Subject: Welding arm on a cart for steel fabricators

Hello,

Our customers weld frames and tanks in small batches, and the job is too heavy to carry to a fixed robot. We want a collaborative welding robot on a hand-pushed cart, with its whole MIG/MAG set on board. We expect to sell 300 a year as a middle-priced product. The arm must be our own, so that we control its spares.

It must weld at 200 A for hours with 1.2 mm wire under CO2. It carries the customer's 40-litre cylinder, 219 mm in diameter and 1,420 mm tall with its valve. Sites have three-phase 380 V and 230 V.

The arm carries 5 kg at its tool face, torch and holder included, and reaches 600 mm beyond the cart's front edge. Between seams its joints turn at 150°/s or more. It returns to a point within ±0.05 mm. The tool face follows ISO 9409-1-50-4-M6. The arm is IP54, and runs on 48 V at about 260 W on average. It works beside people under ISO/TS 15066, and must hold its load when power fails.

The operator must be able to free the arm without tools and set it on steel work beside the cart. It must also bolt to our benches, which have four M8 on a 132 mm circle. Welding current must never find a way through the arm.

The cart goes through a 1 m doorway, is at most 1.8 m long without the arm, and weighs no more than 400 kg without gas and coolant. It must stand firm where the floor dips by 5 mm. Our fitters must be able to change a joint's drive without opening its gear.

We have a general machine and fabrication shop with painting and electronics assembly, and the usual foundries, moulders, heat treaters and component dealers nearby.

Regards

## Design

**What the weld asks of the arm**

The hardest case is the arm stretched level with 5 kg at the tool face. I choose 425 mm from shoulder to elbow, 395 mm to the wrist and 102 mm to the last axis, 922 mm in all. The payload alone then takes 5 × 9.81 × 0.922 = 45 N m at the shoulder. With the links I estimate 120 N m there and 12 N m at the first wrist joint.

The second case is a stop with the power gone. The brakes alone must halt the arm, and everything down to the floor feels the jolt. I take 300 N m for it.

**The arm goes at the nose**

An arm in the middle of the cart would balance best. But the deck is 1,575 mm long, so its front edge would lie 788 mm away and only 134 mm of reach would be left beyond it. With the base axis 220 mm behind the front edge, 702 mm is left.

The welding set behind it is the counterweight. The station's 340 kg, acting 0.2 m or more inside the line of the supports, resists with about 670 N m, against the 300 N m of a stop.

The welder and the cylinder stand on one side. The cooler stands on the other, with the wire feeder on a shelf above it and the control box behind.

**A base that lets go by hand**

Bolts need tools, and a clamp needs an edge that the work may not have. Three switchable magnets of 3 kN, 143 mm from the axis, grip flat steel. To tip the base over two of them, the arm must tear off the third at a lever of 214 mm: 3,000 × 0.214 = 640 N m. Against twisting there is only friction, 3 × 3,000 × 0.2 × 0.143 = 257 N m on dry steel. Oil may halve that to 129 N m, less than the 150 N m of the elbow's brake or the large drive's peak of 157. The base joint therefore gets a brake of only 80 N m, and its drive is held to the same.

That lengthens its stops. I put the stretched arm at 13 kg m² at most about the base, which is 64 J at 180°/s. The brake takes 64 / 80 = 0.8 rad, or 46°, where 150 N m would take 24°. Downhill on work that slopes by 10°, the arm's weight takes 21 N m of the 80, and the stop grows to 64 / 59 = 1.08 rad, or 62°. The controller's safety zones must be set to allow for it.

On the cart the magnets hold a steel disc 400 mm across and 10 mm thick, on a 250 mm square column. The magnets' centres lie at most 16 mm outside the column. On a 100 mm column one would overhang by 91 mm, and the disc would flex under it. The disc's top is masked when the cart is painted, as paint would weaken the grip.

With a magnet facing the front leg of the feeder's stand, its handle would pass the leg at 11 mm and could trap a hand. The base therefore stands with that leg between two magnets. Their handles clear it by 96 mm, and the welder by nearly 80. Three 8 mm pegs, unevenly spaced, rise from the disc into the base and allow no other place.

A base on the workpiece is part of the welding circuit. A 4 mm laminate plate, sleeved bolts and ceramic dowels insulate the foot. Laminate shells 2 mm thick do the same in the torch clamp.

**Two sizes of joint**

A planetary gear with 3 arc minutes of play would let the torch wander by 0.8 mm at full reach. I use strain wave gears of 100:1, bought as closed units with their own crossed roller bearing. Three large joints serve base, shoulder and elbow, and three small ones the wrist.

- **Large:** the motor gives 1.76 N m, so 1.76 × 100 × 0.75 = 132 N m at the joint. The gear permits 140 N m on average. I rate the joint at 130 N m, with a peak of 157.
- **Small:** the motor would give 24 N m, but the gear permits 14, so 14 N m is the rating, with a peak of 28.

At 3,000 rpm both turn at 180°/s. The shoulder's brake holds 3 × 100 = 300 N m, 2.5 times the static load, and the gear bears 369 N m for a moment. Its limit for repeated peaks is 204, so the number of such stops must be worked out. The wrist brakes hold 30 N m.

Each motor sits in an aluminium sleeve between two flanges. The gear's reaction goes through the gear flange into the joint's housing. One encoder reads the rotor and one the output.

**Links and how they are made**

Each housing is a barrel with a side port, 117 mm in diameter for the large joints and 82 mm for the small. Each size is needed 900 times a year, which pays for a gravity die. The elbow is needed 300 times and is sand cast. All are A356, heat treated to T6 before machining, as the screw threads lie in the casting.

The upper arm is an 88 mm tube with a 4 mm wall. The forearm tapers from 84 to 80 mm. Both are turned from seamless 6061. Flanges and shafts are turned, and the torch's bracket and clamp are milled. Caps and their orange rings are moulded in ABS.

**Wires through the joints**

Outside wiring would catch spatter and snag. The bus runs through a 19 mm bore in the large joints and 12 mm in the small. Two grommets grip it, and the wires twist between them. At the end of travel that is 175° over 130 mm, about 1,350° per metre, and about 1,880 in the small joints.

The 48 V supply is fused at 15 A in the control box, 8 A from the elbow on and 1 A to the tool. A separate 48 V line feeds only brakes and gate drivers. Cutting it closes every brake and blocks every motor, whatever the processors do.

The torch cable is too thick for the joints and hangs free outside.

**The cart**

The frame is 40 × 40 × 2 mm square tube under a 6 mm deck, all S235, sawn or laser cut and welded. Two cross tubes run under the pedestal. Two more lie under the welder's wheels.

Each corner has a bought caster with a 75 mm wheel and a rubber pad that winds down. The pads lift the wheels by up to 6 mm. The cylinder stands in a bolted rack, with two chains behind it and a heel behind its foot.

**The bought welding set**

The 500 A inverter gives 250 A without end. I choose a water-cooled torch for arcs that last hours, which brings a 10-litre cooler. Feeder, regulator, control box and pendant are also bought. The work lead ends in a 500 A screw clamp, as a bare lug would need a bolt in every job.

**Assembly and service**

Each drive is built, run in and calibrated on the bench. It is bolted to the link that it drives, and the housing slides over it. The screws that hold it to link and housing are driven along the axis from the cap's side, so a drive comes out with its gear closed. The torch holder's pins let a changed torch point as the last one did.

**Check against the brief**

- **Welding at 200 A:** met, 250 A, from the site's 380 V; the control box takes 230 V.
- **Cylinder:** met; the rack takes the 219 mm bottle.
- **5 kg at the tool face:** not shown. Held, it takes 120 of 130 N m at the shoulder and 12 of 14 at the wrist, both estimates. They must be worked out from the links' masses, with the hanging part of the torch cable, and the links lightened if they come out too high. At full reach the controller accelerates gently. All 5 kg out at the torch's axis would alone put 18 N m on the wrist, and bring the shoulder to some 133, above both ratings; torch and holder weigh 1.9 kg.
- **Reach beyond the front:** met, 702 mm to the last axis.
- **Joint speed:** met, 180°/s.
- **±0.05 mm, IP54, 260 W:** to be tested.
- **Work beside people:** missed at full speed, as 180°/s at full reach is 2.9 m/s and 64 J, far too much for a collision. A scanner must slow the arm when someone comes near; contact is then to be tested in each installation.
- **Holding without power:** met by a brake in every joint, with the base within 10° of level.
- **Tool face and bench bolts:** met, on circles of 50 and 132 mm.
- **Freeing the arm:** letting go is met, with three handles. Setting it on the work is missed for one operator: arm, base and torch weigh about 37 kg, a lift for two. For one it needs a lifting eye above its folded centre of gravity, for the crane. The folded pose, the eye's place and the strength of the link under it have still to be worked out. The magnets hold on flat steel within 10° of level, where the arm's weight turns the base with 120 × sin 10° = 21 N m at most; on a wall it would be 120 N m, more than the base's brake holds. On a curved tank the magnets have no proper grip. For that and for thin sheet, each cart comes with a second disc on a 60 mm length of the column's tube, 12 kg in all, which is kept in the shop. The fabricator cuts the tube's edge to the work and tack-welds it on where a frame or a thick wall can bear the 300 N m jolt. The 2.85 m torch cable keeps the arm near the feeder.
- **No current through the arm:** insulated at both ends, to be tested. Bolted straight to a bench, the foot would have no insulation, and only the torch clamp's shells would remain. Each arm therefore comes with a bench kit: a second laminate plate, four insulating sleeves with 17 mm flanges for under the screw heads, and caps that keep spatter off them. The foot's holes are 11 mm wide to take the sleeves, and its pockets leave 2.5 mm round the heads. On the magnetic base, washers bridge the wide holes.
- **Doorway:** met, about 860 mm over the cables.
- **Length:** met, about 1.6 m.
- **Mass:** met by estimate, 340 kg.
- **Floor dips of 5 mm:** met narrowly; a pad winds down 6 mm below its wheel, so the other three can lift theirs by only 1 mm. Weld distortion can take that, so the casters must be shimmed into one plane.
- **Changing a drive:** met.
- **Pushing by hand:** not shown; the force on 75 mm wheels must be measured with gas and coolant aboard, and larger wheels fitted if it is too high.
- **Your own spares:** met for links, housings, shafts and drive boards; the supply of the bought gears, motors, brakes and encoders has still to be agreed.
- **Price:** not costed; it must be before release.

Some weak spots remain. The magnets' 3 kN holds for thick, bare steel, so their grip on the disc, bare and oiled, must be measured. If oil leaves less than the 129 N m that I reckon with, the base could still twist on the work, and its brake and peak torque must come down further. The spool overhangs the feeder's rear feet, so in a jolt the screws in the front feet must hold the feeder down. At 1 g that is some 50 N each, little for an M6 screw and its insert. One magnet's handle ends its turn some 9 mm above the robot cable, where fingers can catch, so the cable must be led clear of it, and the handle then tried with a gloved hand. The life of the twisting wires needs a test.

The model that follows has no scanner or lifting eye for the arm yet, and neither the bench kit nor the second disc on its tube. All must be in it before release.

design.py (build123d, millimetres) builds the pieces and their assembly, and ends with product, the parts list, where each made piece names the folder of its shop programs. Its other words: bodies: what moves as one, the first standing still; joins: how the copies of a body hold; joints: a tree, each at 0 in the pose drawn; couples: gears, screws, belts and cables; cables: drawn only; order: each copy with the way it comes from, and how far; show: about six seconds of the product at work; yearly: how many are made in a year; spec: the ratings, loads, sizes and flows of such a product; drives: what moves each axis; tools: tool points with their payload; unit: two parts of one bought reducer or screw; harnesses: wires and cables with their ends, holds and runs, cut to length. Part 1 of 4:

FILE: design.py
"""Mobile cart welding cobot: a six-axis 5 kg arm on a magnetic base, with its MIG set, on a steel cart."""

import math
from functools import cache
from types import SimpleNamespace
from typing import NamedTuple

from build123d import *


# ---------------------------------------------------------------- cart
CASTER_H, RAIL, RAIL_WALL, RAIL_R, DECK_T = 122, 40, 2, 3, 6
RIM_BREAK, LEG_BREAK = 0.5, 0.3  # chamfers round the large plates and the magnet carrier, and on the thin walls of the stand's legs
DECK_Z = CASTER_H + RAIL + DECK_T
NOSE_X, NOSE_Y, STEP_Y0, STEP_Y1, DECK_X, REAR_Y = 357, -220, 168, 232, 405, 1355
DECK_SIDE = [(NOSE_X, NOSE_Y), (NOSE_X, STEP_Y0), (DECK_X, STEP_Y1), (DECK_X, REAR_Y)]
DECK = DECK_SIDE + [(-x, y) for x, y in reversed(DECK_SIDE)]
NOSE_MEMBERS, CROSS_MEMBERS = (-65, 120), (380, 840, 1152)
PAD_W, PAD_L, PAD_T, CASTER_PITCH, CASTER_PLATE = 110, 95, 10, 70, 4
FRONT_CASTER = (218, NOSE_Y + RAIL + PAD_L / 2)
REAR_CASTER = (DECK_X - RAIL - PAD_W / 2, CROSS_MEMBERS[-1] + (RAIL + PAD_L) / 2)
CASTERS = [(side * x, y) for x, y in (FRONT_CASTER, REAR_CASTER) for side in (-1, 1)]
CASTER_TURNS, CASTER_TRAIL, CASTER_FOOT, WHEEL_D = (228, 145, 195, 160), 56, -11, 75
PAD_RAISED, PAD_TRAVEL, PAD_PITCH = 6, (-12, 5), 1.75  # as drawn the cart stands on its wheels; wound down, the pads lift them by 6
COLUMN, COLUMN_WALL, COLUMN_R, DISC_D, DISC_T, DISC_Z = 250, 5, 10, 400, 10, 444
COLUMN_H = DISC_Z - DISC_T - DECK_Z
STAND_W, STAND_L, STAND_Y, SHELF_T, SHELF_Z = 400, 772, 252, 10, 716
LEG_H = SHELF_Z - SHELF_T - DECK_Z
RACK_X, RACK_Y, RACK_W, RACK_L, RACK_T, RACK_H, RACK_RAIL_Z = 217, 1078, 350, 277, 6, 1008, 501
POST_X = (RACK_W - RAIL) / 2
HOOP_D, HOOP_WALL, HOOP_R, HOOP_Y, SIDE_RAIL = 32, 2, 80, 258, 20
RACK_BOLTS = [(x, y) for x in (-135, 135) for y in (105, 205)]
HEEL_W, HEEL_H, HEEL_GAP = 120, 25, 2
EARTH_AT, WASHER_T = (-25, 1295), 1.6
LUG_L, LUG_W, LUG_T, LUG_HOLE, LUG_EYE, LUG_TURN, CHAIN_Z = 26, 20, 4, 10, 16, 40, (466, 886)

# ---------------------------------------------------------------- magnetic base and foot
BASE_TURN, CARRIER_H, CARRIER_LIFT, CARRIER_REACH, CARRIER_W = 100, 45, 1, 187, 86
MAGNET_TURN = BASE_TURN + 180  # keeps the handles clear of the stand's leg; the foot's bolts and dowels fit either way round
PEG_D, PEG_L, PEG_AT, PEG_ANGLES = 8, 20, 45, (30, 120, 240)  # unevenly spaced, so that the base fits the disc in one place only
FORK_W, FORK_ROOT, FORK_R, MAGNET_AT, MAGNET_SCREWS, MAGNET_SCREW_Z = 66, 94, 11, 143, (-23, 23), 26
MAGNET_H, CARRIER_FLAT, PLATE_W, PLATE_H, PLATE_T = 48, 80, 46, 20, 0.5
INSULATOR_T = 4  # keeps the welding voltage off the arm
SLEEVE_HOLE, SLEEVE_T, NUT_POCKET, NUT_SEAT = 11, 4, 24, 25  # the foot's nuts lie insulated under the carrier, out of the spatter
FOOT_D, FOOT_H, FOOT_LIP, FOOT_CONE, FOOT_ROOM, FOOT_CIRCLE = 149, 72, 12, 58, 104, 132
SCALLOP_D, SCALLOP_AT, SOCKET_TURN, SOCKET_Z, SOCKET_SEAT = 30, 72, -45, 33, 62  # the pockets take the flanged sleeves of the bench kit
ROBOT_PLUG_L, SOCKET_RECESS = 64, 30  # the plug's nut turns in the recess
FOOT_EARTH_R, FOOT_EARTH_TURN, FOOT_EARTH_POCKET, FOOT_EARTH_Z = 57, 135, 16, 10
FOOT_CLOCK = -12  # of the base joint's screw circle against the foot's bolts
FOOT_Z = DISC_Z + CARRIER_LIFT + CARRIER_H + INSULATOR_T

# ---------------------------------------------------------------- arm
UPPER_ARM, FOREARM = 425, 395
POSE = (-2, -28, 88.5, 6, 92, 0)  # J1 from the centre line, J2 from upright, the others from stretched out
SEAM, EDGE, FIT, BOND = 0.5, 0.4, 0.06, 0.06  # running gap, lead-in chamfer, play of a pilot, play of a bonded seat
SLOT_FIT, SEAT_FIT, CAM_FIT = 0.1, 0.025, 0.02  # play of a tongue in its slot, of a ball bearing in its housing, and of a wave generator on its shaft
SHAFT_PRESS, PIN_PRESS, SEAL_PRESS, BAND_STRETCH = 0.01, 0.02, 0.2, 2  # interferences
CAP_T, CAP_R, RING_T, RING_SEAT, RATIO = 2, 0.7, 2.5, 1.2, 100

# Joint modules. z runs from the face of the driven link to the cap; the side port faces +x.
LARGE = SimpleNamespace(
    name="Large", barrel=117, length=143, rise=80, port=64, port_d=114, blend=8, crown=101, seam_z=11,
    # housing and output
    bore=106, register=84, spigot=3, screw=4, count=12, flange=6, hub=32, hub_end=20, tube=22, way=19,
    lugs_z=(37, 45), notch=12, bulkhead=52, mount_circle=98,
    # hat-type strain wave unit, with the mounting faces of an SHG-25-2SO
    gear_d=110, gear_l=22, circle=102, hat_bore=88, hat_t=3.3, hat_screw=3, roller=4, cup=63,
    spline_d=85, spline_t=12, spline_circle=77, spline_count=16, cam_bore=32,
    # motor, on two 6807 bearings
    sleeve=90, shaft=35, shaft_bore=26, ball_d=47, ball_w=7, seal_d=45, seal_w=4, stator=80, gap_d=48, stack=24, winding=4, slots=18, poles=16, rotor_seat=38,
    plate=3, tie_rod=55, tail_d=28, tail_w=4,
    # brake, encoders and drive board
    boss_d=53, boss_h=5, brake_d=76, brake_h=17, brake_circle=69, brake_screw=3, ring_d=44.5, board_screw=2.5, board_d=94, board_flat=38,
    screw_lengths=dict(port=35, hat=12, mount=16, spline=16, brake=20, encoder=16, board=6))
SMALL = SimpleNamespace(
    name="Small", barrel=82, length=111, rise=57, port=45, port_d=80, blend=6, crown=69, seam_z=7,
    # housing and output
    bore=72, register=55, spigot=2, screw=3, count=8, flange=3.5, hub=22, hub_end=14, tube=15, way=12,
    lugs_z=(25, 31), notch=13, bulkhead=36, mount_circle=64,
    # hat-type strain wave unit, with the mounting faces of an SHG-14-2SO
    gear_d=70, gear_l=16.5, circle=64, hat_bore=48, hat_t=2.4, hat_screw=2, roller=2.5, cup=36,
    spline_d=50, spline_t=7, spline_circle=44, spline_count=8, cam_bore=20,
    # motor, on two 6705 bearings
    sleeve=58, shaft=25, shaft_bore=16, ball_d=32, ball_w=4, seal_d=32, seal_w=4, stator=50, gap_d=33, stack=10, winding=2.5, slots=12, poles=14, rotor_seat=27,
    plate=3, tie_rod=35, tail_d=20, tail_w=3,
    # brake, encoders and drive board
    boss_d=37, boss_h=2, brake_d=49, brake_h=13, brake_circle=43, brake_screw=2.5, ring_d=34.5, board_screw=2, board_d=70, board_flat=27,
    screw_lengths=dict(port=25, hat=8, mount=12, spline=10, brake=16, encoder=16, board=8))
SHAFT_FLAT, LEAD_SLOT, NOTCH_R, TUBE_Z, BOARD_T, BOARD_LIFT, SPACER_THREAD = 0.8, 9, 3, 2, 1.6, 30, 10
HUB_L, HUB_TEETH, ENCODER_T, READ_GAP, READ_HEAD_T, SET_SCREW, SET_SCREW_L = 10, 20, 5, 0.5, 3.5, 2.5, 5
BRAKE_PLATE, BRAKE_DISC_T, BRAKE_PLAY, BRAKE_RECESS, BRAKE_TURN, READ_HEAD_TURN = 2, 2, 0.2, 1.5, 90, 30
CORD, GROOVE_W, GROOVE_DEPTH, SKIRT_GAP = 1.5, 2, 1.3, 0.2  # O-rings, and the housing's skirt round the gear unit
GROMMET_HOLE, GROMMET_D, GROMMET_LIP = 12, 16, 2
GROMMET_BORES = {"Arm": 4, "Wrist": 3.5, "Tool": 2.5}  # each a little under the bundle of its stretch of the bus
SINK_W, SINK_Y, SINK_FOOT, SINK_TOP, GAP_PAD = 52, (24, 37), 6, 3, (48, 7, 2)  # under the large drive board's bridge and its taller capacitors
SEAM_W, SEAM_DEPTH, MARK_D, MARK_DEPTH, MARK_L, FOOT_MARK = 0.8, 0.4, 3, 0.8, 4, 205  # the line round each housing, and the zero marks
PRY_R, PRY_DEPTH, PRY_H, PRY_TURN = 4.5, 2.5, 1, 30
PORT_WALL = 11  # from the large port's face to the skirt's bore, at its lowest screws
RETAINER_T, RETAINER_W, RETAINER_PLAY, RETAINER_GAP, RETAINER_GROOVE_W, RETAINER_DEPTH = 0.6, 2, 0.1, 1.5, 1, 0.5
for j in (LARGE, SMALL):  # stations along the axis, screw circles and seats
    j.end = j.length - CAP_T - RING_T
    j.roller_z = (j.flange + j.hat_t, j.flange + j.gear_l)
    j.spline_z = (j.roller_z[1], j.roller_z[1] + j.spline_t)
    j.groove_z = sum(j.roller_z) / 2
    j.front_ball = j.spline_z[1] + j.seal_w + 1
    j.wall = j.front_ball + j.ball_w
    j.sleeve_z = j.wall - 2
    j.spline_seat = j.sleeve_z - j.screw - 0.5
    j.stack_z = j.wall + 1 + j.winding
    j.rear_ball = j.stack_z + j.stack + j.winding + 1
    j.back = j.rear_ball + j.ball_w + 3
    j.seat = j.back - j.boss_h
    j.sleeve_end = j.seat - j.plate
    j.brake_top = j.seat + j.brake_h
    j.disc_z = j.brake_top - BRAKE_PLATE - BRAKE_PLAY - BRAKE_DISC_T
    j.shaft_end = j.brake_top + 0.5 + ENCODER_T
    j.head_top = j.shaft_end + READ_GAP + READ_HEAD_T
    j.tube_end = j.head_top + READ_GAP + ENCODER_T
    j.board_z = j.back + BOARD_LIFT
    j.spacer, j.head_lift = j.board_z - j.seat, j.head_top - READ_HEAD_T - j.brake_top
    j.board_circle = (j.sleeve + j.stator) / 2
    j.cap_circle = j.bore + 6
    j.skirt, j.pilot = j.gear_d + 2 * SKIRT_GAP, j.sleeve + 1
    j.journal, j.ball_seat = j.shaft + SHAFT_PRESS, j.ball_d + SEAT_FIT  # k5 and G7
    j.cam_seat = j.cam_bore - CAM_FIT
    j.retainer_z, j.retainer_seat = j.front_ball - RETAINER_PLAY - RETAINER_T, j.shaft - 2 * RETAINER_DEPTH

UPPER_D, UPPER_BORE, BAND_H = 88, 80, 13
UPPER_FLANGE, UPPER_FLANGE_T, UPPER_SOCKET, UPPER_PLUG_L, UPPER_PLUG_BORE, UPPER_SCREWS, UPPER_SCREW_Z = 109, 5, 81, 30, 70, 6, 9.5
UPPER_L = UPPER_ARM - 2 * LARGE.port
ELBOW_REACH, ELBOW_WALL, ELBOW_RIM, ELBOW_BORE = 66, 6, 12, 60
FORE_D, FORE_BORE, PLUG_D, PLUG_L, PLUG_BORE, TUBE_SCREWS = 84, 73, 74, 20, 48, 8
FORE_PIN, FORE_PIN_L, FORE_PINS = 4, 10, 4
FORE_L = FOREARM - ELBOW_REACH - SMALL.port
TOOL_D, TOOL_BODY, TOOL_L, TOOL_ROOM, BUTTON_Z, BUTTON_SEAT = 80, 31, 43, 27, -17, 38
ISO_D, ISO_CIRCLE, ISO_RECESS, ISO_PIN = 63, 50, 31.5, 6  # ISO 9409-1-50-4-M6
TOOL_BOARD_D, TOOL_BOARD_CIRCLE, TOOL_BOARD_LIFT = 53, 44, 5

# ---------------------------------------------------------------- torch and its bracket
ADAPTER_D, ADAPTER_T, ADAPTER_SLOT, ADAPTER_PILOT = 66, 13, 2, 4
BRACKET_T, BRACKET_W, BRACKET_KNEE, BRACKET_END, TONGUE_T, TONGUE_L = 22, 30, 90, 45, 9, 31
CLAMP_AT, CLAMP_TILT, CLAMP_D, CLAMP_H, CLAMP_SLIT, CLAMP_BORE, TORCH_COLLAR = (169, 0, 147), 15, 78, 40, 1, 52, 54
TORCH_D, SHELL_RIM, SHELL_RIM_T = 48, 56, 1.5  # the torch's seat, and the insulating shells round it
KEY_PIN, KEY_PIN_L, KEY_PIN_SEAT = 5, 14, 8
NECK_D, NECK_TOP, NECK_BEND_Z, NECK_BEND, NECK_R, NOZZLE_AT, NOZZLE_L = 22, 72, 222, 23, 120, 46, 96

# ---------------------------------------------------------------- welding set
WELDER_AT, WELDER_W, WELDER_L, WELDER_Z, WELDER_KNEE, WELDER_LEAN = (194, 308), 322, 580, (68, 618), 400, 53
COOLER_AT, COOLER_W, COOLER_L, COOLER_Z = (-252, 345), 286, 610, (14, 444)
FEEDER_AT, FEEDER_W, FEEDER_FEET, SPOOL_AT, SPOOL_D, SPOOL_W, WOUND_D = (-335, 348), 190, 15, (38, 425, 232), 270, 100, 205
WELDER_FAN_Z, COOLER_FAN_Z = 400, 220
EURO_AT = (126, 0, 142)  # Euro torch connector
CONTROL_AT, CONTROL_SIZE = (-215, 1200), (290, 260, 410)
# Feeder, cooler and control box are screwed down from below, by the M6 inserts in their rubber feet
FEEDER_FOOT_AT = [(x, y) for x in (26, FEEDER_W - 26) for y in (62, 360)]
COOLER_FOOT_AT = [(x, y) for x in (-90, 90) for y in (75, COOLER_L - 75)]
CONTROL_FOOT_AT = [(x, y) for x in (-120, 120) for y in (-100, 100)]
UNIT_HOLE, UNIT_SCREW_L = 7, 16
PENDANT_AT, PENDANT_SIZE = (-4, 257), (240, 190, 32)  # it lies on the welder, between the handles
CYLINDER_AT, CYLINDER_D, CYLINDER_H, OUTLET_Z, OUTLET_TURN, BUMPER_Z = (224, 1230), 219, 1290, 1348, -30, (352, 1086)
COIL_AT, COIL_R, TIE_TURN, TIE_TAIL, WORK_CLAMP_Z = (268, 35, DECK_Z), 126, 135, 150, 10
STRANDS = {"top": (0, 23.4), "outer": (8.2, 9.2), "inner": (-8.2, 9.2)}  # of the work lead, in its tie
OUTLET_D, OUTLET_PITCH = 22.9, 1.81  # G5/8

PITCH = {2: 0.4, 2.5: 0.45, 3: 0.5, 4: 0.7, 5: 0.8, 6: 1, 8: 1.25}
CLEAR = {2: 2.4, 2.5: 2.9, 3: 3.4, 4: 4.5, 5: 5.5, 6: 6.6, 8: 9}
HEAD = {2: (3.8, 1.5), 2.5: (4.5, 2), 3: (5.5, 2.5), 4: (7, 3), 5: (8.5, 4), 6: (10, 5), 8: (13, 6)}  # ISO 4762: head, key
WASHER = {4: (4.3, 9), 6: (6.4, 12), 8: (8.4, 16)}  # ISO 7089: bore, outside
DRILL_POINT = 140
UP, DOWN = (0, 0, 1), (0, 0, -1)
STANDING = (Align.CENTER, Align.CENTER, Align.MIN)


# ---------------------------------------------------------------- places
def polar(r, angle, z=0):
    return (r * math.cos(math.radians(angle)), r * math.sin(math.radians(angle)), z)


def circle(d, count, z, first=None):
    """Points of a screw circle; without a first angle they straddle the x axis."""
    return [polar(d / 2, (180 / count if first is None else first) + 360 * k / count, z) for k in range(count)]


def facing(at, way):
    return Location(Plane(at, z_dir=way))


def point(place, at=(0, 0, 0)):
    return [round(v, 4) for v in (place * Pos(*at)).position]


def heading(place, way=UP):
    return [round(v, 7) for v in (place * Pos(*way)).position - place.position]


def port(j):
    return Location(Plane((j.port, 0, j.rise), x_dir=UP, z_dir=(1, 0, 0)))


FLIP = Rot(180, 0, 0)
BASE = Pos(0, 0, DISC_Z) * Rot(0, 0, MAGNET_TURN)
CARRIER = BASE * Pos(0, 0, CARRIER_LIFT)
MAGNETS = [BASE * Rot(0, 0, 120 * k) * Pos(MAGNET_AT, 0, 0) for k in range(3)]
FOOT = Pos(0, 0, FOOT_Z) * Rot(0, 0, BASE_TURN)
BASE_SOCKET = FOOT * facing(polar(SOCKET_SEAT, SOCKET_TURN, SOCKET_Z), polar(1, SOCKET_TURN))
FOOT_EARTH = FOOT * Rot(0, 0, FOOT_EARTH_TURN) * Pos(FOOT_EARTH_R, 0, FOOT_EARTH_Z) * FLIP

# CASE: the housing of each joint. OUT: its output, on the face of the link that it drives.
CASE, OUT = {}, {}
FOOT_TOP = Pos(0, 0, FOOT_H) * Rot(0, 0, FOOT_CLOCK)
OUT[1] = FOOT * FOOT_TOP
CASE[1] = OUT[1] * Rot(0, 0, POSE[0] - BASE_TURN - FOOT_CLOCK)
OUT[2] = CASE[1] * port(LARGE)
CASE[2] = OUT[2] * Rot(0, 0, POSE[1])
UPPER = [CASE[2] * port(LARGE), CASE[2] * port(LARGE) * Pos(0, 0, UPPER_L) * FLIP]
CASE[3] = UPPER[1] * port(LARGE).inverse()
OUT[3] = CASE[3] * Rot(0, 0, 180 + POSE[2])
ELBOW_END = Location(Plane((ELBOW_REACH, 0, -LARGE.port), x_dir=DOWN, z_dir=(1, 0, 0)))
FORE = OUT[3] * ELBOW_END
WRIST_ADAPTER = FORE * Pos(0, 0, FORE_L) * FLIP
CASE[4] = WRIST_ADAPTER * port(SMALL).inverse()
OUT[4] = CASE[4] * Rot(0, 0, -POSE[3])
CASE[5] = OUT[4] * port(SMALL).inverse()
OUT[5] = CASE[5] * Rot(0, 0, POSE[4])
CASE[6] = OUT[5] * port(SMALL).inverse()
OUT[6] = CASE[6] * Rot(0, 0, POSE[5])
SIZE = {n: LARGE if n <= 3 else SMALL for n in CASE}

TOOL_BOARD = OUT[6] * Pos(0, 0, TOOL_BOARD_LIFT - TOOL_ROOM)
TOOL_SOCKET, *BUTTONS = [OUT[6] * facing(polar(BUTTON_SEAT, a, BUTTON_Z), polar(1, a)) for a in (90, 180, 270)]
FLANGE = OUT[6] * Pos(0, 0, -TOOL_L) * Rot(0, 180, 0)
CLAMP = Pos(*CLAMP_AT) * Rot(0, -CLAMP_TILT, 0)
TORCH = FLANGE * CLAMP
NECK_END = Pos(0, 0, NECK_BEND_Z) * Rot(0, -NECK_BEND, 0) * Pos(0, 0, NOZZLE_AT)
NOZZLE = TORCH * NECK_END

SWIVELS = [Pos(x, y, 0) * Rot(0, 0, turn) for (x, y), turn in zip(CASTERS, CASTER_TURNS)]
STAND = Pos(STAND_W / 2 - DECK_X, STAND_Y + STAND_L / 2, DECK_Z)
RACK = Pos(RACK_X, RACK_Y, DECK_Z + RACK_T)
WELDER = Pos(*WELDER_AT, DECK_Z)
PANEL = Pos(0, -2, WELDER_KNEE + 20) * Rot(90 - math.degrees(math.atan2(WELDER_LEAN, WELDER_Z[1] - WELDER_KNEE)), 0, 0)
WELDER_WHEELS = [Pos(x, y, 0) for x in (-125, 125) for y in (62, 525)]
COOLER = Pos(*COOLER_AT, DECK_Z)
FEEDER = Pos(*FEEDER_AT, SHELF_Z)
CONSOLE = Pos(52, 2, 194) * Rot(29, 0, 0)
SPOOL = Pos(*SPOOL_AT) * Rot(0, 90, 0)
CONTROL = Pos(*CONTROL_AT, DECK_Z)
PENDANT = WELDER * Pos(*PENDANT_AT, WELDER_Z[1])
CYLINDER = Pos(*CYLINDER_AT, DECK_Z + RACK_T)
COIL_TIE = Pos(*COIL_AT) * Rot(0, 0, TIE_TURN) * Pos(COIL_R, 0, 0)
WORK_CLAMP = COIL_TIE * Pos(-20, -42, 0) * Rot(0, 0, -128)
VALVE = CYLINDER * Pos(0, 0, OUTLET_Z) * Rot(0, 0, OUTLET_TURN)


# ---------------------------------------------------------------- sketches and holes that several pieces use
class Drilling(NamedTuple):
    """One hole: its mouth, the way in, its diameter and depth. kind: drill, flat, sunk, ream or tap."""
    at: tuple
    way: tuple
    d: float
    depth: float
    kind: str = "drill"
    blind: bool = False
    fine: float = 0

    @property
    def pitch(self):
        return self.fine or PITCH[self.d]

    @property
    def drill(self):
        return round(self.d - self.pitch, 2) if self.kind == "tap" else round(self.d) - 0.2 if self.kind == "ream" else self.d

    @property
    def drilled(self):
        """Depth of the drill's full diameter."""
        return self.depth + self.blind * (1.7 * self.pitch if self.kind == "tap" else 0.7 if self.kind == "ream" else 0)

    @property
    def tip(self):
        return 0 if self.kind == "flat" else self.drill / 2 / math.tan(math.radians(DRILL_POINT / 2))

    @property
    def sink(self):
        """Countersink for an ISO 10642 head."""
        return 2 * self.d


def cutters(holes):
    """The room that each hole takes."""
    rooms = []
    for h in holes:
        r = h.d / 2
        mouth = [(h.sink / 2, -0.01), (h.sink / 2, 0), (r, h.sink / 2 - r)] if h.kind == "sunk" else [(r, 0)]
        floor = [(h.drill / 2, h.depth), (h.drill / 2, h.drilled)] if h.drilled > h.depth else []
        outline = [(0, mouth[0][1]), *mouth, (r, h.depth), *floor, (0, h.drilled + h.blind * h.tip)]
        half = Face(Wire.make_polygon([(x, 0, z) for x, z in outline]))
        rooms.append(facing(h.at, h.way) * Solid.revolve(half, 360, Axis.Z))
    return rooms


def stepped(z, *steps):
    """A contour of (diameter, z) that starts at z and runs through steps of (diameter, z where it ends)."""
    contour = []
    for d, to in steps:
        contour += [(d, z), (d, to)]
        z = to
    return contour


def broken(outside, inside, edge=EDGE):
    """The closed (radius, z) outline of a turned piece, with a lead-in chamfer on each square outer corner."""
    ring = [Vector(d / 2, z) for d, z in outside + inside[::-1]]
    outline = []
    for a, b, c in zip(ring[-1:] + ring, ring, ring[1:] + ring[:1]):
        u, v = b - a, c - b
        size = min(edge, 0.35 * u.length, 0.35 * v.length)
        square = u.normalized().cross(v.normalized()).Z > 0.95
        outline += [b - u.normalized() * size, b + v.normalized() * size] if square and b.X > 0 and size > 0.25 else [b]
    return [(p.X, p.Y) for p in outline]


def turned(outside, inside=None, edge=EDGE):
    """Half section of a turned piece, from its outer and inner contours."""
    with BuildSketch(Plane.XZ) as half:
        Polygon(*broken(outside, inside or [(0, outside[0][1]), (0, outside[-1][1])], edge), align=None)
    return half.sketch


def ring(bore, d, z0, z1, edge=EDGE):
    return turned(stepped(z0, (d, z1)), stepped(z0, (bore, z1)), edge)


def outline(plane, corners, radius=0):
    with BuildSketch(plane) as sketch:
        Polygon(*map(tuple, corners), align=None)
        if radius:
            fillet(sketch.vertices(), radius)
    return sketch.sketch


def box_section(plane, w=RAIL, h=RAIL, wall=RAIL_WALL, r=RAIL_R):
    with BuildSketch(plane) as section:
        RectangleRounded(w, h, r)
        RectangleRounded(w - 2 * wall, h - 2 * wall, r - wall, mode=Mode.SUBTRACT)
    return section.sketch


def rims(piece, axis=Axis.Z):
    """The outlines of a plate's two faces, or of a tube's two ends."""
    faces = piece.faces().sort_by(axis)
    return faces[0].outer_wire().edges() + faces[-1].outer_wire().edges()


def block(x0, x1, y0, y1, z0, z1):
    return Solid.make_box(abs(x1 - x0), abs(y1 - y0), abs(z1 - z0), Plane((min(x0, x1), min(y0, y1), min(z0, z1))))


def rod(a, b, d):
    way = Vector(b) - Vector(a)
    return Solid.make_cylinder(d / 2, way.length, Plane(a, z_dir=way))


# ================================================================ cart (MAG welded)
def rail_cuts(k):
    """Outer length and the two mitres of the rail under the deck's edge that ends at corner k."""
    a, b, c, d = (Vector(*DECK[(k + i) % len(DECK)]) for i in (-2, -1, 0, 1))
    turn = lambda u, v: math.degrees(math.atan2(u.cross(v).Z, u.dot(v)))
    return (c - b).length, turn(b - a, c - b) / 2, turn(c - b, d - c) / 2


def rail_place(k):
    a, b = Vector(*DECK[k - 1]), Vector(*DECK[k])
    return Location(Plane(a, x_dir=b - a, z_dir=UP)) * Pos(0, RAIL / 2, 0)


def mitred(length, start=0, end=0):
    """Square tube along x. Its outer face, at -y, runs from 0 to length."""
    lean = [RAIL * math.tan(math.radians(a)) for a in (start, end)]
    with BuildPart() as tube:
        extrude(box_section(Plane.YZ.offset(-RAIL)), length + 2 * RAIL)
        plan = [(-lean[0], -1.5 * RAIL), (length + lean[1], -1.5 * RAIL), (length - 1.1 * lean[1], 0.6 * RAIL), (1.1 * lean[0], 0.6 * RAIL)]
        extrude(outline(Plane.XY, plan), RAIL, both=True, mode=Mode.INTERSECT)
    return tube.part


TUBE_CUTS = dict(front_rail=rail_cuts(0), nose_rail=rail_cuts(1), step_rail=rail_cuts(2), side_rail=rail_cuts(3), rear_rail=rail_cuts(4),
                 nose_member=(2 * (NOSE_X - RAIL),), cross_member=(2 * (DECK_X - RAIL),),
                 rack_post=(RACK_H, 0, 45), rack_top=(RACK_W, 45, 45), rack_rail=(RACK_W - 2 * RAIL,))


def make_front_rail():
    return mitred(*TUBE_CUTS["front_rail"])


def make_nose_rail():
    return mitred(*TUBE_CUTS["nose_rail"])


def make_step_rail():
    return mitred(*TUBE_CUTS["step_rail"])


def make_side_rail():
    return mitred(*TUBE_CUTS["side_rail"])


def make_rear_rail():
    return mitred(*TUBE_CUTS["rear_rail"])


def make_nose_member():
    return mitred(*TUBE_CUTS["nose_member"])


def make_cross_member():
    return mitred(*TUBE_CUTS["cross_member"])


def make_stand_leg():
    """Its ends lie flush with the rims of deck and shelf."""
    with BuildPart() as leg:
        extrude(box_section(Plane.YZ), LEG_H)
        chamfer(rims(leg, Axis.X), LEG_BREAK)
    return leg.part


def make_rack_post():
    return mitred(*TUBE_CUTS["rack_post"])


def make_rack_top():
    return mitred(*TUBE_CUTS["rack_top"])


def make_rack_rail():
    return mitred(*TUBE_CUTS["rack_rail"])


DECK_HOLES = [Drilling((*at, DECK_T), DOWN, 6, DECK_T, "tap") for at in [*((RACK_X + x, RACK_Y + y) for x, y in RACK_BOLTS), EARTH_AT]]
DECK_FIXINGS = [(x0 + x, y0 + y) for (x0, y0), feet in ((COOLER_AT, COOLER_FOOT_AT), (CONTROL_AT, CONTROL_FOOT_AT)) for x, y in feet]
SHELF_HOLES = [Drilling((*point(STAND.inverse() * FEEDER, foot)[:2], SHELF_T), DOWN, UNIT_HOLE, SHELF_T) for foot in FEEDER_FOOT_AT]
CASTER_BOLTS = [(x * CASTER_PITCH / 2, y * CASTER_PITCH / 2) for x in (-1, 1) for y in (-1, 1)]
PAD_HOLES = [Drilling((x, y, PAD_T), DOWN, 8, PAD_T, "tap") for x, y in CASTER_BOLTS]
PEGS = [polar(PEG_AT, a) for a in PEG_ANGLES]
DISC_HOLES = [Drilling(point(Rot(0, 0, MAGNET_TURN), (x, y, DISC_T)), DOWN, PEG_D - PIN_PRESS, DISC_T, "ream") for x, y, _ in PEGS]


def foot_threads(feet, plate):
    return [Drilling((x, y, 0), UP, 6, UNIT_SCREW_L - plate + 2, "tap") for x, y in feet]


def make_deck_plate():
    with BuildPart() as plate:
        extrude(outline(Plane.XY, DECK, 2), DECK_T)
        chamfer(rims(plate), RIM_BREAK)
        Cylinder(5, DECK_T, align=STANDING, mode=Mode.SUBTRACT)  # vents the column
        with Locations(*DECK_FIXINGS):
            Cylinder(UNIT_HOLE / 2, DECK_T, align=STANDING, mode=Mode.SUBTRACT)
        add(cutters(DECK_HOLES), mode=Mode.SUBTRACT)
    return plate.part


def make_caster_pad():
    with BuildPart() as pad:
        with BuildSketch():
            RectangleRounded(PAD_W, PAD_L, 5)
        extrude(amount=PAD_T)
        add(cutters(PAD_HOLES), mode=Mode.SUBTRACT)
    return pad.part


def make_pedestal_column():
    with BuildPart() as column:
        extrude(box_section(Plane.XY, COLUMN, COLUMN, COLUMN_WALL, COLUMN_R), COLUMN_H)
    return column.part


def make_pedestal_disc():
    with BuildPart() as disc:
        Cylinder(DISC_D / 2, DISC_T, align=STANDING)
        chamfer(rims(disc), RIM_BREAK)
        add(cutters(DISC_HOLES), mode=Mode.SUBTRACT)
    return disc.part


def make_shelf():
    with BuildPart() as shelf:
        with BuildSketch():
            RectangleRounded(STAND_W, STAND_L, RAIL_R)
        extrude(amount=SHELF_T)
        chamfer(rims(shelf), RIM_BREAK)
        add(cutters(SHELF_HOLES), mode=Mode.SUBTRACT)
    return shelf.part


def make_rack_plate():
    with BuildPart() as plate:
        with BuildSketch():
            RectangleRounded(RACK_W, RACK_L, RAIL_R, align=(Align.CENTER, Align.MIN))
            with Locations(*RACK_BOLTS):
                Circle(3.5, mode=Mode.SUBTRACT)
        extrude(amount=RACK_T)
        chamfer(rims(plate), RIM_BREAK)
    return plate.part


def make_rack_heel():
    """Stands on edge behind the cylinder, so that its foot cannot slide off the cart"""
    with BuildPart() as heel:
        with BuildSketch() as side:
            Rectangle(HEEL_W, HEEL_H, align=(Align.CENTER, Align.MIN))
            fillet(side.vertices().group_by(Axis.Y)[-1], HEEL_H / 2)
        extrude(amount=RACK_T)
    return heel.part


SIDE_RAIL_L = HOOP_Y - RAIL - 12


def make_rack_side_rail():
    """Its far end is coped to the hoop."""
    with BuildPart() as rail:
        extrude(box_section(Plane.YZ, SIDE_RAIL, RAIL), SIDE_RAIL_L)
        with Locations((HOOP_Y - RAIL, 0)):
            Cylinder(HOOP_D / 2, RAIL, mode=Mode.SUBTRACT)
    return rail.part


def make_rack_hoop():
    top = RACK_H - RAIL / 2
    with BuildPart() as hoop:
        with BuildLine():
            FilletPolyline((0, 0, 0), (0, 0, top), (0, RAIL - HOOP_Y, top), radius=HOOP_R)
        with BuildSketch():
            Circle(HOOP_D / 2)
            Circle(HOOP_D / 2 - HOOP_WALL, mode=Mode.SUBTRACT)
        sweep()
    return hoop.part


def make_chain_lug():
    with BuildPart() as lug:
        with BuildSketch() as plan:
            Rectangle(LUG_L, LUG_W, align=(Align.MIN, Align.CENTER))
            fillet(plan.vertices().group_by(Axis.X)[-1], LUG_W / 2 - 1)
            with Locations((LUG_EYE, 0)):
                Circle(LUG_HOLE / 2, mode=Mode.SUBTRACT)
        extrude(amount=LUG_T)
    return lug.part


def make_chain():
    """Eleven links of 3 mm wire, slack behind the cylinder; drawn as one piece, without the snap link's gate"""
    eye_x, eye_y, _ = polar(HOOP_D / 2 + LUG_EYE, LUG_TURN)
    links, half = 11, POST_X - eye_x - 3
    stations = [2 * k / links - 1 for k in range(links + 1)]
    sag = [max(0, 1 - (t / stations[1]) ** 2) for t in stations]
    knots = [Vector(half * t, eye_y, -90 * s) for t, s in zip(stations, sag)]
    with BuildPart() as chain:
        for k, (a, b) in enumerate(zip(knots, knots[1:])):
            across = (b - a).cross(Vector(UP))
            plane = Plane((a + b) / 2, x_dir=b - a, z_dir=across.cross(b - a) if k % 2 else across)
            with BuildSketch(plane):
                SlotOverall((b - a).length + 5, 13)
                SlotOverall((b - a).length - 1, 7, mode=Mode.SUBTRACT)
            extrude(amount=1.5, both=True)
    return chain.part


# ---------------------------------------------------------------- levelling casters (bought)
def make_caster_plate():
    with BuildPart() as plate:
        with BuildSketch(Plane.XY.offset(CASTER_H)):
            RectangleRounded(92, 92, 10)
            with Locations(*CASTER_BOLTS):
                Circle(4.5, mode=Mode.SUBTRACT)
        extrude(amount=-CASTER_PLATE)
        revolve(turned(stepped(92, (40, 97), (28, 104), (72, CASTER_H - CASTER_PLATE))), Axis.Z)
    return plate.part


def make_caster_body():
    with BuildPart() as body:
        revolve(turned([(98, 19), (105, 23), (105, 42), (94, 52), (76, 103.9)]), Axis.Z)
        cheek = [(10, 30), (CASTER_TRAIL + 4, 19), (CASTER_TRAIL + 19, 38), (48, 98), (10, 98)]
        extrude(outline(Plane.XZ, cheek, 8), 27, both=True)
        add(rod((CASTER_TRAIL, -30, WHEEL_D / 2), (CASTER_TRAIL, 30, WHEEL_D / 2), 30))  # bosses for the axle
        add(rod((CASTER_TRAIL, -16, WHEEL_D / 2), (CASTER_TRAIL, 16, WHEEL_D / 2), WHEEL_D + 8), mode=Mode.SUBTRACT)
        add(block(36, 90, -16, 16, 0, 86), mode=Mode.SUBTRACT)
        add(block(-60, -10, -60, 60, 48, 84), mode=Mode.SUBTRACT)  # window for the thumb wheel
        revolve(turned(stepped(91.9, (40.2, 97.1), (28.1, 104)), edge=0), Axis.Z, mode=Mode.SUBTRACT)
        with Locations((CASTER_FOOT, 0, 0)):
            add([rod((0, 0, 15), (0, 0, 38), 72), rod((0, 0, 38), (0, 0, 88), 12)], mode=Mode.SUBTRACT)
            add(rod((0, 0, 48), (0, 0, 84), 50), mode=Mode.SUBTRACT)
        add(rod((CASTER_TRAIL, -29, WHEEL_D / 2), (CASTER_TRAIL, 29, WHEEL_D / 2), 10))
    return body.part


def make_rivet_head(d):
    with BuildPart() as head:
        revolve(turned([(d, 0), (0.85 * d, 0.12 * d), (0.4 * d, 0.2 * d)], edge=0), Axis.Z)
    return head.part


def make_caster_wheel():
    with BuildPart() as wheel:
        revolve(ring(10.1, WHEEL_D, -15.8, 15.8, 0), Axis.Z)
        fillet(wheel.edges().filter_by(GeomType.CIRCLE).sort_by(SortBy.RADIUS)[-2:], 6)
    return wheel.part


def make_caster_foot():
    """Rubber pad, M12 spindle and thumb wheel. The pad's back slopes clear of the wheel"""
    with BuildPart() as foot:
        revolve(turned([*stepped(PAD_RAISED, (70, 10)), (54, 24), *stepped(24, (12, 62), (46, 76), (12, 81))], edge=1.5), Axis.Z)
        with Locations((0, 0, 69)), PolarLocations(24, 10):
            Cylinder(4, 14, mode=Mode.SUBTRACT)
    return foot.part


# ================================================================ magnetic base
FOOT_BOLTS, FOOT_PINS = circle(FOOT_CIRCLE, 4, 0, 0), circle(FOOT_CIRCLE, 2, 0, 45)
CHEEK_T = (CARRIER_W - FORK_W) / 2
CHEEK_SEATS = [Rot(0, 0, 120 * k) * facing((MAGNET_AT + x, side * CARRIER_W / 2, MAGNET_SCREW_Z - CARRIER_LIFT), (0, side, 0))
               for k in range(3) for side in (-1, 1) for x in MAGNET_SCREWS]
CHEEK_HOLES = [Drilling(point(seat), heading(seat, DOWN), CLEAR[8], CHEEK_T) for seat in CHEEK_SEATS]
CARRIER_HOLES = ([Drilling((x, y, CARRIER_H), DOWN, SLEEVE_HOLE, CARRIER_H - NUT_SEAT) for x, y, _ in FOOT_BOLTS]
                 + [Drilling(p, UP, NUT_POCKET, NUT_SEAT, "flat", True) for p in FOOT_BOLTS]
                 + [Drilling((x, y, CARRIER_H), DOWN, 8, 10, "ream", True) for x, y, _ in FOOT_PINS]
                  + [Drilling(p, UP, CLEAR[PEG_D], PEG_L - DISC_T + 1, "drill", True) for p in PEGS])


def make_magnet_carrier():
    """Three forks, each round one magnet. The screws are tightened while all three magnets grip a flat plate."""
    root, jaw = 2 * CARRIER_FLAT - CARRIER_W * math.sin(math.radians(60)), (FORK_W + SLOT_FIT) / 2
    side = [(root, CARRIER_W / 2), (CARRIER_REACH, CARRIER_W / 2), (CARRIER_REACH, jaw), (FORK_ROOT, jaw)]
    fork = [(x, -y) for x, y in side] + side[::-1]
    with BuildPart() as carrier:
        with BuildSketch() as plan:
            Polygon(*[Vector(*p).rotate(Axis.Z, 120 * k) for k in range(3) for p in fork], align=None)
            fillet([v for v in plan.vertices() if Vector(v).length < CARRIER_REACH], FORK_R)
            fillet([v for v in plan.vertices() if Vector(v).length > CARRIER_REACH], 1.5)
        extrude(amount=CARRIER_H)
        chamfer(rims(carrier), RIM_BREAK)
        add(cutters(CARRIER_HOLES + CHEEK_HOLES), mode=Mode.SUBTRACT)
    return carrier.part


def name_plate(w, h):
    with BuildPart() as plate:
        with BuildSketch():
            RectangleRounded(w, h, 1.5)
        extrude(amount=PLATE_T)
    return plate.part


def make_rating_plate():
    return name_plate(PLATE_W, PLATE_H)


INSULATOR_HOLES = [Drilling((x, y, INSULATOR_T), DOWN, d, INSULATOR_T, "flat") for d, spots in ((SLEEVE_HOLE, FOOT_BOLTS), (CLEAR[8], FOOT_PINS)) for x, y, _ in spots]


def make_insulator():
    with BuildPart() as plate:
        Cylinder(FOOT_D / 2, INSULATOR_T, align=STANDING)
        add(cutters(INSULATOR_HOLES), mode=Mode.SUBTRACT)
    return plate.part


def make_insulating_sleeve():
    with BuildPart() as sleeve:
        tip = NUT_SEAT + 0.5 - CARRIER_H - INSULATOR_T
        revolve(turned(stepped(tip, (SLEEVE_HOLE - 0.2, 0), (NUT_POCKET - 0.4, SLEEVE_T)), stepped(tip, (8.4, SLEEVE_T)), 0), Axis.Z)
    return sleeve.part


MAGNET_HOLES = [Drilling((x, side * FORK_W / 2, MAGNET_SCREW_Z), (0, -side, 0), 8, 13, "tap", True) for side in (-1, 1) for x in MAGNET_SCREWS]
MAGNET_TOP, TOP_SEAT, TOP_BOLTS = 67, 62.5, [(x, y) for x in (-33, 33) for y in (-20, 20)]
MAGNET_HOLES += [Drilling((x, y, MAGNET_H), DOWN, 4, 12, "tap", True) for x, y in TOP_BOLTS]


def magnet_plan(z):
    with BuildSketch(Plane.XY.offset(z)) as plan:
        Rectangle(96, FORK_W)
        chamfer(plan.vertices(), 12)
        fillet(plan.vertices(), 20)
    return plan.sketch


def make_magnet_body():
    with BuildPart() as body:
        extrude(magnet_plan(0), MAGNET_H)
        with GridLocations(96, 14, 2, 2):  # the joints between the poles and their aluminium divider
            Box(1.5, 1.5, MAGNET_H, align=STANDING, mode=Mode.SUBTRACT)
        add(cutters(MAGNET_HOLES), mode=Mode.SUBTRACT)
    return body.part


def make_magnet_top():
    with BuildPart() as top:
        extrude(magnet_plan(MAGNET_H), MAGNET_TOP - MAGNET_H)
        fillet(top.edges().group_by(Axis.Z)[-1], 2)
        revolve(turned(stepped(MAGNET_H, (26.2, 55.1), (16.1, MAGNET_TOP)), edge=0), Axis.Z, mode=Mode.SUBTRACT)
        with Locations((0, 0, MAGNET_TOP)), Locations(*TOP_BOLTS):
            CounterBoreHole(CLEAR[4] / 2, 4, MAGNET_TOP - TOP_SEAT)
    return top.part


def make_magnet_handle():
    with BuildPart() as handle:
        revolve(turned(stepped(MAGNET_H + 0.1, (26, 55), (16, 72), (21, 100)), edge=1), Axis.Z)
        grip = turned([(19, -26), (19, 30), (16, 34), (19, 60), (23, 96), (19, 100)], edge=2)
        revolve(facing((0, 0, 106), (0, -1, 0)) * grip, Axis((0, 0, 106), (0, 1, 0)))
        with Locations((0, 0, 113)):
            Torus(15, 4.5, rotation=(0, 90, 0))
        add(rod((-12, 0, 106), (12, 0, 106), 7))  # the grip's cross screw
    return handle.part


# ================================================================ joint modules
def driven_face_holes(j, place=Location()):
    """The screw circle and the dowel in the face on which an output flange or a tube's adapter sits."""
    holes = [(p, j.screw, j.screw_lengths["port"] - j.roller_z[1] + 1.6 * PITCH[j.screw], "tap") for p in circle(j.circle, j.count, 0)]
    holes.append((polar(j.circle / 2, 90), 3 - PIN_PRESS, 5, "ream"))
    return [Drilling(point(place, p), heading(place, DOWN), d, depth, kind, True) for p, d, depth, kind in holes]


def flange_holes(j, thickness, place=Location()):
    """Their mates in the flange, drilled from its seating face."""
    screws = [Drilling(point(place, p), heading(place), CLEAR[j.screw], thickness) for p in circle(j.circle, j.count, 0)]
    return screws + [Drilling(point(place, polar(j.circle / 2, 90)), heading(place), 3.05, min(thickness, 6), "ream", thickness > 6)]


def port_holes(j):
    """The large housing's two lowest threads run through into the skirt's bore"""
    return [h._replace(depth=PORT_WALL, blind=False) if j is LARGE and h.at[2] < j.lugs_z[0] else h for h in driven_face_holes(j, port(j))]


def housing_holes(j):
    return ([Drilling(p, UP, CLEAR[j.screw], j.bulkhead - j.lugs_z[1]) for p in circle(j.mount_circle, j.count, j.lugs_z[1], 0)]
            + [Drilling(p, DOWN, 2, 6, "tap", True) for p in circle(j.cap_circle, 3, j.end)] + port_holes(j))


def housing_bore(j):
    """Skirt round the gear unit, bulkhead, motor room and O-ring rebate."""
    return stepped(SEAM, (j.skirt, j.lugs_z[1]), (j.pilot, j.bulkhead), (j.bore, j.end - 2), (j.bore + 2, j.end))


@cache
def tee(barrel, port_d, rise, blend, z0, z1, reach):
    with BuildPart() as skin:
        Cylinder(barrel / 2, 4 * barrel, rotation=(0, 0, 180))
        with BuildSketch(Plane((0, 0, rise), x_dir=UP, z_dir=(1, 0, 0))):
            Circle(port_d / 2)
        extrude(amount=barrel)
        fillet([e for e in skin.edges() if e.geom_type not in (GeomType.LINE, GeomType.CIRCLE)], blend)
        add(block(-barrel, reach, -barrel, barrel, z0, z1), mode=Mode.INTERSECT)
    return skin.part


def housing_skin(j, stock=0):
    """The barrel with its blended side port."""
    return tee(j.barrel, j.port_d, j.rise, j.blend, SEAM - stock, j.end + stock, j.port + stock)


def register(j):
    """The seat for a flange's spigot, with its lead-in."""
    return turned([*stepped(-j.spigot - 0.5, (j.register, -EDGE)), (j.register + 2 * EDGE, 0)], edge=0)


def port_way(j):
    """Section of the cored way from the motor room to the port; its floor lies above the bulkhead."""
    with BuildSketch(Plane.YZ) as way:
        with Locations((0, j.rise)):
            Circle((j.register - 3) / 2)
        with Locations((0, j.bulkhead + 3)):
            Rectangle(j.register, j.register, align=(Align.CENTER, Align.MIN), mode=Mode.INTERSECT)
        fillet(way.vertices().group_by(Axis.Y)[0], 5)
    return way.sketch


def mark_at(j, angle, z):
    return polar((j.barrel + MARK_D) / 2 - MARK_DEPTH, angle, z)


def zero_mark(j, angle, z):
    """A notch in the edge beside a joint's running gap."""
    return rod(mark_at(j, angle, z - MARK_L), mark_at(j, angle, z + MARK_L), MARK_D)


def make_housing(j):
    with BuildPart() as housing:
        add(housing_skin(j))
        revolve(turned(stepped(SEAM, (2 * j.barrel, j.end)), housing_bore(j)), Axis.Z, mode=Mode.INTERSECT)
        revolve(ring(j.gear_d, j.gear_d + 2 * GROOVE_DEPTH, j.groove_z - GROOVE_W / 2, j.groove_z + GROOVE_W / 2, 0), Axis.Z, mode=Mode.SUBTRACT)
        revolve(port(j) * register(j), Axis((0, 0, j.rise), (1, 0, 0)), mode=Mode.SUBTRACT)
        extrude(port_way(j), j.port, mode=Mode.SUBTRACT)
        revolve(ring(j.barrel - 2 * SEAM_DEPTH, j.barrel + 1, j.seam_z - SEAM_W, j.seam_z, 0), Axis.Z, mode=Mode.SUBTRACT)
        add([*cutters(housing_holes(j)), zero_mark(j, 180, SEAM)], mode=Mode.SUBTRACT)
    return housing.part


def output_flange_contours(j):
    """One spigot centres it in the driven link, the other in the flexspline's rim."""
    return (stepped(-j.spigot, (j.register - FIT, 0), (j.gear_d - 0.4, j.flange), (j.hat_bore - FIT / 2, j.flange + 1.5), (j.hub, j.hub_end)),
            stepped(-j.spigot, (GROMMET_HOLE, TUBE_Z), (j.tube, j.hub_end)))


def hat_screw_seats(j, z=None):
    return circle(j.circle, 4, j.hat_screw + 0.2 if z is None else z, 360 / j.count)


def output_flange_holes(j):
    return flange_holes(j, j.flange) + [hole for x, y, seat in hat_screw_seats(j) for hole in (
        Drilling((x, y, 0), UP, CLEAR[j.hat_screw], j.flange), Drilling((x, y, 0), UP, HEAD[j.hat_screw][0] + 0.5, seat, "flat", True))]


def make_output_flange(j):
    with BuildPart() as flange:
        revolve(turned(*output_flange_contours(j)), Axis.Z)
        add(cutters(output_flange_holes(j)), mode=Mode.SUBTRACT)
    return flange.part


def output_tube_contours(j):
    return stepped(TUBE_Z, (j.tube - BOND, j.tube_end)), stepped(TUBE_Z, (j.way, j.tube_end))

def make_output_tube(j):
    """The hollow output shaft: it stands free in the rotor shaft, shields the wires from it, and carries the output's encoder ring."""
    with BuildPart() as tube:
        revolve(turned(*output_tube_contours(j)), Axis.Z)
    return tube.part


def notches(floor, width, count, first):
    """Milled in from the rim, down to the radius floor."""
    with BuildSketch() as plan:
        with PolarLocations(floor, count, first):
            RectangleRounded(2 * width, width, NOTCH_R, align=(Align.MIN, Align.CENTER))
    return plan.sketch


def gear_flange_contours(j):
    face = j.spline_z[1]
    return (stepped(j.lugs_z[0], (j.gear_d - 0.4, j.lugs_z[1]), (j.pilot - FIT, j.sleeve_z), (j.stator - 2 - FIT / 2, j.wall)),
            stepped(j.lugs_z[0], (j.spline_d, face), (j.seal_d, face + j.seal_w), (j.seal_d - 2.4, j.front_ball), (j.ball_seat, j.wall)))


def gear_flange_holes(j):
    return ([Drilling(p, UP, j.screw, j.lugs_z[1] - j.lugs_z[0], "tap") for p in circle(j.mount_circle, j.count, j.lugs_z[0], 0)]
            + [Drilling(p, DOWN, j.board_screw, 2 * j.board_screw + 1, "tap", True) for p in circle(j.board_circle, 4, j.sleeve_z)]
            + [hole for p in circle(j.spline_circle, j.spline_count, j.wall) for hole in (
                Drilling(p, DOWN, CLEAR[j.screw], j.wall - j.spline_z[1]), Drilling(p, DOWN, HEAD[j.screw][0] + 0.5, j.wall - j.spline_seat, "flat", True))])


def make_gear_flange(j):
    """Centres the motor on the circular spline. The housing bolts to its lugs, and the port screws are driven between them."""
    with BuildPart() as flange:
        revolve(turned(*gear_flange_contours(j)), Axis.Z)
        extrude(notches(j.sleeve / 2, j.notch, j.count, 180 / j.count), j.wall, mode=Mode.SUBTRACT)
        add(cutters(gear_flange_holes(j)), mode=Mode.SUBTRACT)
    return flange.part


def motor_housing_contours(j):
    return stepped(j.sleeve_z, (j.sleeve, j.sleeve_end)), stepped(j.sleeve_z, (j.stator - 2, j.stack_z), (j.stator, j.sleeve_end))


def motor_housing_holes(j):
    """Those for the tie rods are drilled from both ends."""
    rear = j.sleeve_end
    return ([Drilling(p, way, CLEAR[j.board_screw], (rear - j.sleeve_z) / 2) for z, way in ((j.sleeve_z, UP), (rear, DOWN)) for p in circle(j.board_circle, 4, z)]
            + [Drilling((x, y, rear), DOWN, j.board_screw, 8, "tap", True) for x, y, _ in SINK_SCREWS if j is LARGE])


def make_motor_housing(j):
    """The stator's sleeve, drawn between gear flange and rear flange by four tie rods."""
    with BuildPart() as housing:
        revolve(turned(*motor_housing_contours(j)), Axis.Z)
        add(block(-LEAD_SLOT / 2, LEAD_SLOT / 2, 0, j.sleeve, j.stack_z + j.stack, j.back), mode=Mode.SUBTRACT)  # way out for the motor leads
        add(cutters(motor_housing_holes(j)), mode=Mode.SUBTRACT)
    return housing.part


def rotor_shaft_contours(j):
    nose = j.spline_z[0] - 1
    return (stepped(nose, (j.cam_seat, j.spline_z[1] - 1), (j.journal, j.wall), (j.rotor_seat, j.wall + 2), (j.rotor_seat + 2, j.stack_z),
                    (j.rotor_seat - BOND, j.rear_ball), (j.journal, j.rear_ball + j.ball_w), (j.shaft - 1 - BOND, j.shaft_end)),
            stepped(nose, (j.shaft_bore, j.shaft_end - j.tail_w), (j.tail_d, j.shaft_end)))


def shaft_flats(j):
    """(height above the axis, from z, to z) of the flats that drive the wave generator and the brake's hub."""
    return [(j.cam_bore / 2 - SHAFT_FLAT, j.spline_z[0] - 1, j.spline_z[1] - 1.5), ((j.shaft - 1) / 2 - SHAFT_FLAT, j.back, j.shaft_end)]


def make_rotor_shaft(j):
    with BuildPart() as shaft:
        revolve(turned(*rotor_shaft_contours(j)), Axis.Z)
        revolve(ring(j.retainer_seat, j.shaft + 1, j.retainer_z, j.retainer_z + RETAINER_GROOVE_W, 0), Axis.Z, mode=Mode.SUBTRACT)
        add([block(x, j.shaft, -j.shaft, j.shaft, z0, z1) for x, z0, z1 in shaft_flats(j)], mode=Mode.SUBTRACT)
    return shaft.part


def rear_flange_contours(j):
    """The boss round the bearing is the brake's pilot."""
    return (stepped(j.rear_ball, (j.stator - FIT, j.sleeve_end), (j.sleeve, j.seat), (j.boss_d - FIT, j.back)),
            stepped(j.rear_ball, (j.ball_seat, j.back - 2), (j.ball_d - 4, j.back)))


def brake_screws(j, z):
    return circle(j.brake_circle, 3, z, BRAKE_TURN)


def encoder_screws(j, z):
    return circle(j.brake_circle, 3, z, READ_HEAD_TURN)


def rear_flange_holes(j):
    return ([Drilling(p, DOWN, CLEAR[j.board_screw], j.plate) for p in circle(j.board_circle, 4, j.seat)]
            + [Drilling((x, y, j.seat), DOWN, CLEAR[j.board_screw], j.plate) for x, y, _ in SINK_SCREWS if j is LARGE]
            + [Drilling(p, DOWN, j.brake_screw, j.seat - j.rear_ball, "tap") for p in brake_screws(j, j.seat)])


def make_rear_flange(j):
    with BuildPart() as flange:
        revolve(turned(*rear_flange_contours(j)), Axis.Z)
        extrude(notches(j.stator / 2, LEAD_SLOT, 1, 90), j.back, mode=Mode.SUBTRACT)
        add(cutters(rear_flange_holes(j)), mode=Mode.SUBTRACT)
    return flange.part


SINK_SCREWS = [polar(LARGE.board_circle / 2, angle, LARGE.seat + SINK_FOOT) for angle in (70, 110)]
SINK_HOLES = [Drilling((x, y, LARGE.seat), UP, CLEAR[LARGE.board_screw], SINK_FOOT) for x, y, _ in SINK_SCREWS]
SINK_ARCH = LARGE.brake_top - BRAKE_RECESS + LARGE.brake_screw + 1


def sink_plan():
    with BuildSketch(Plane.XY.offset(LARGE.seat)) as plan:
        Circle(LARGE.sleeve / 2)
        with Locations((0, SINK_Y[0])):
            Rectangle(SINK_W, LARGE.sleeve, align=(Align.CENTER, Align.MIN), mode=Mode.INTERSECT)
    return plan.sketch


def make_heat_sink():
    """Reaches over the brake to the bridge's transistors, and leads their 2.5 W into the motor's flange."""
    j, top = LARGE, LARGE.board_z - SINK_TOP
    with BuildPart() as sink:
        extrude(sink_plan(), top - j.seat)
        add([rod((0, 0, j.seat), (0, 0, SINK_ARCH), j.brake_d + 1), block(-LEAD_SLOT / 2, LEAD_SLOT / 2, 0, j.sleeve, j.seat, SINK_ARCH),
             block(-SINK_W, SINK_W, SINK_Y[1], j.sleeve, j.seat + SINK_FOOT, top), *cutters(SINK_HOLES)], mode=Mode.SUBTRACT)
    return sink.part


def cap_contours(j):
    """z = 0 on the housing's end. The skirt plugs into the housing's O-ring; all walls have draft."""
    top, skirt = CAP_T + RING_T, j.bore - 0.4
    return ([(skirt - 0.12, -3), (skirt, 0), (j.barrel, 0), (j.barrel - 0.2, CAP_T), (j.crown - 2 * CAP_R, CAP_T), (j.crown - 2 * CAP_R - 0.2, top)],
            [(skirt - 3, -3), (skirt - 3.2, 0), (j.crown - 5.2, 0), (j.crown - 5.5, top - CAP_T), (0, top - CAP_T), (0, top)])


def cap_pins(j):
    return [Solid.make_cone(CLEAR[2] / 2, CLEAR[2] / 2 + 0.04, CAP_T, Plane(p)) for p in circle(j.cap_circle, 3, 0)]


def pry_notch(j):
    """Under the rim, beside the port: a screwdriver lifts the cap out of its O-ring here"""
    return Solid.make_cone(PRY_R, PRY_R - 0.05, PRY_H, Plane(polar(j.barrel / 2 + PRY_R - PRY_DEPTH, PRY_TURN)))


def make_cap(j):
    outside, inside = cap_contours(j)
    with BuildPart() as cap:
        with BuildSketch(Plane.XZ) as half:
            Polygon(*broken(outside, inside, 0), align=None)
            fillet([half.vertices().sort_by_distance((d / 2, z, 0))[0] for d, z in (outside[1], *outside[4:], inside[3])], CAP_R)
        revolve(axis=Axis.Z)
        add([*cap_pins(j), pry_notch(j)], mode=Mode.SUBTRACT)
    return cap.part


def make_cap_ring(j):
    """Clamps the cap's rim; the screw heads lie in three notches."""
    with BuildPart() as seats:
        with BuildSketch(Plane.XY.offset(RING_SEAT)):
            with PolarLocations(j.cap_circle / 2 + 3, 3, 60):
                SlotCenterToCenter(6, 5.2)
        extrude(amount=RING_T, taper=-3)
        fillet(seats.edges().group_by(Axis.Z)[0], CAP_R)
    with BuildPart() as clamp:
        revolve(turned([(j.barrel - 0.2, 0), (j.barrel - 0.4, RING_T - 0.8), (j.barrel - 2, RING_T)], [(j.crown, 0), (j.crown + 0.2, RING_T)], 0), Axis.Z)
        add([*seats.solids(), *cap_pins(j)], mode=Mode.SUBTRACT)
    return clamp.part


def make_drive_board(j):
    """The flats let the wires pass to the port and to the motor."""
    with BuildPart() as board:
        with BuildSketch():
            Circle(j.board_d / 2)
            with Locations((j.board_flat, j.board_flat)):
                Rectangle(j.board_d, j.board_d, align=Align.MAX, mode=Mode.INTERSECT)
            Circle(GROMMET_HOLE / 2, mode=Mode.SUBTRACT)
            with Locations(*circle(j.board_circle, 4, 0)):
                Circle(j.board_screw / 2 + 0.1, mode=Mode.SUBTRACT)
        extrude(amount=BOARD_T)
    return board.part


# ---------------------------------------------------------------- bought parts of a joint
# The gear comes meshed, centred, greased and sealed in its own crossed roller bearing: the circular spline on the inner ring, the
# flexspline's rim on the outer one, which is the output. Rollers and balls are drawn as their envelope, the gear without teeth,
# and the unit without its own seal and screws
def raceway(j, play, z0):
    middle, d = sum(j.roller_z) / 2, j.spline_d + play
    return [(d, z0), (d, middle - j.roller), (d + 2 * j.roller, middle), (d, middle + j.roller), (d, j.roller_z[1])]


def gear_holes(j):
    return [Drilling(p, UP, CLEAR[j.screw], j.gear_l) for p in circle(j.circle, j.count, j.flange)]


def roller_threads(j):
    return [Drilling(p, UP, j.hat_screw, 3 * j.hat_screw, "tap") for p in hat_screw_seats(j, j.roller_z[0])]


def spline_threads(j):
    return [Drilling(p, DOWN, j.screw, j.spline_t, "tap") for p in circle(j.spline_circle, j.spline_count, j.spline_z[1])]


def make_roller_inner_ring(j):
    """With the envelope of the crossed rollers."""
    z0 = j.roller_z[0] + 1
    with BuildPart() as inner:
        revolve(turned(raceway(j, -0.04, z0), stepped(z0, (j.cup + 2, j.roller_z[1]))), Axis.Z)
    return inner.part


def make_roller_outer_ring(j):
    with BuildPart() as outer:
        revolve(turned(stepped(j.roller_z[0], (j.gear_d, j.roller_z[1])), raceway(j, 0.04, j.roller_z[0])), Axis.Z)
        add(cutters(gear_holes(j) + roller_threads(j)), mode=Mode.SUBTRACT)
    return outer.part
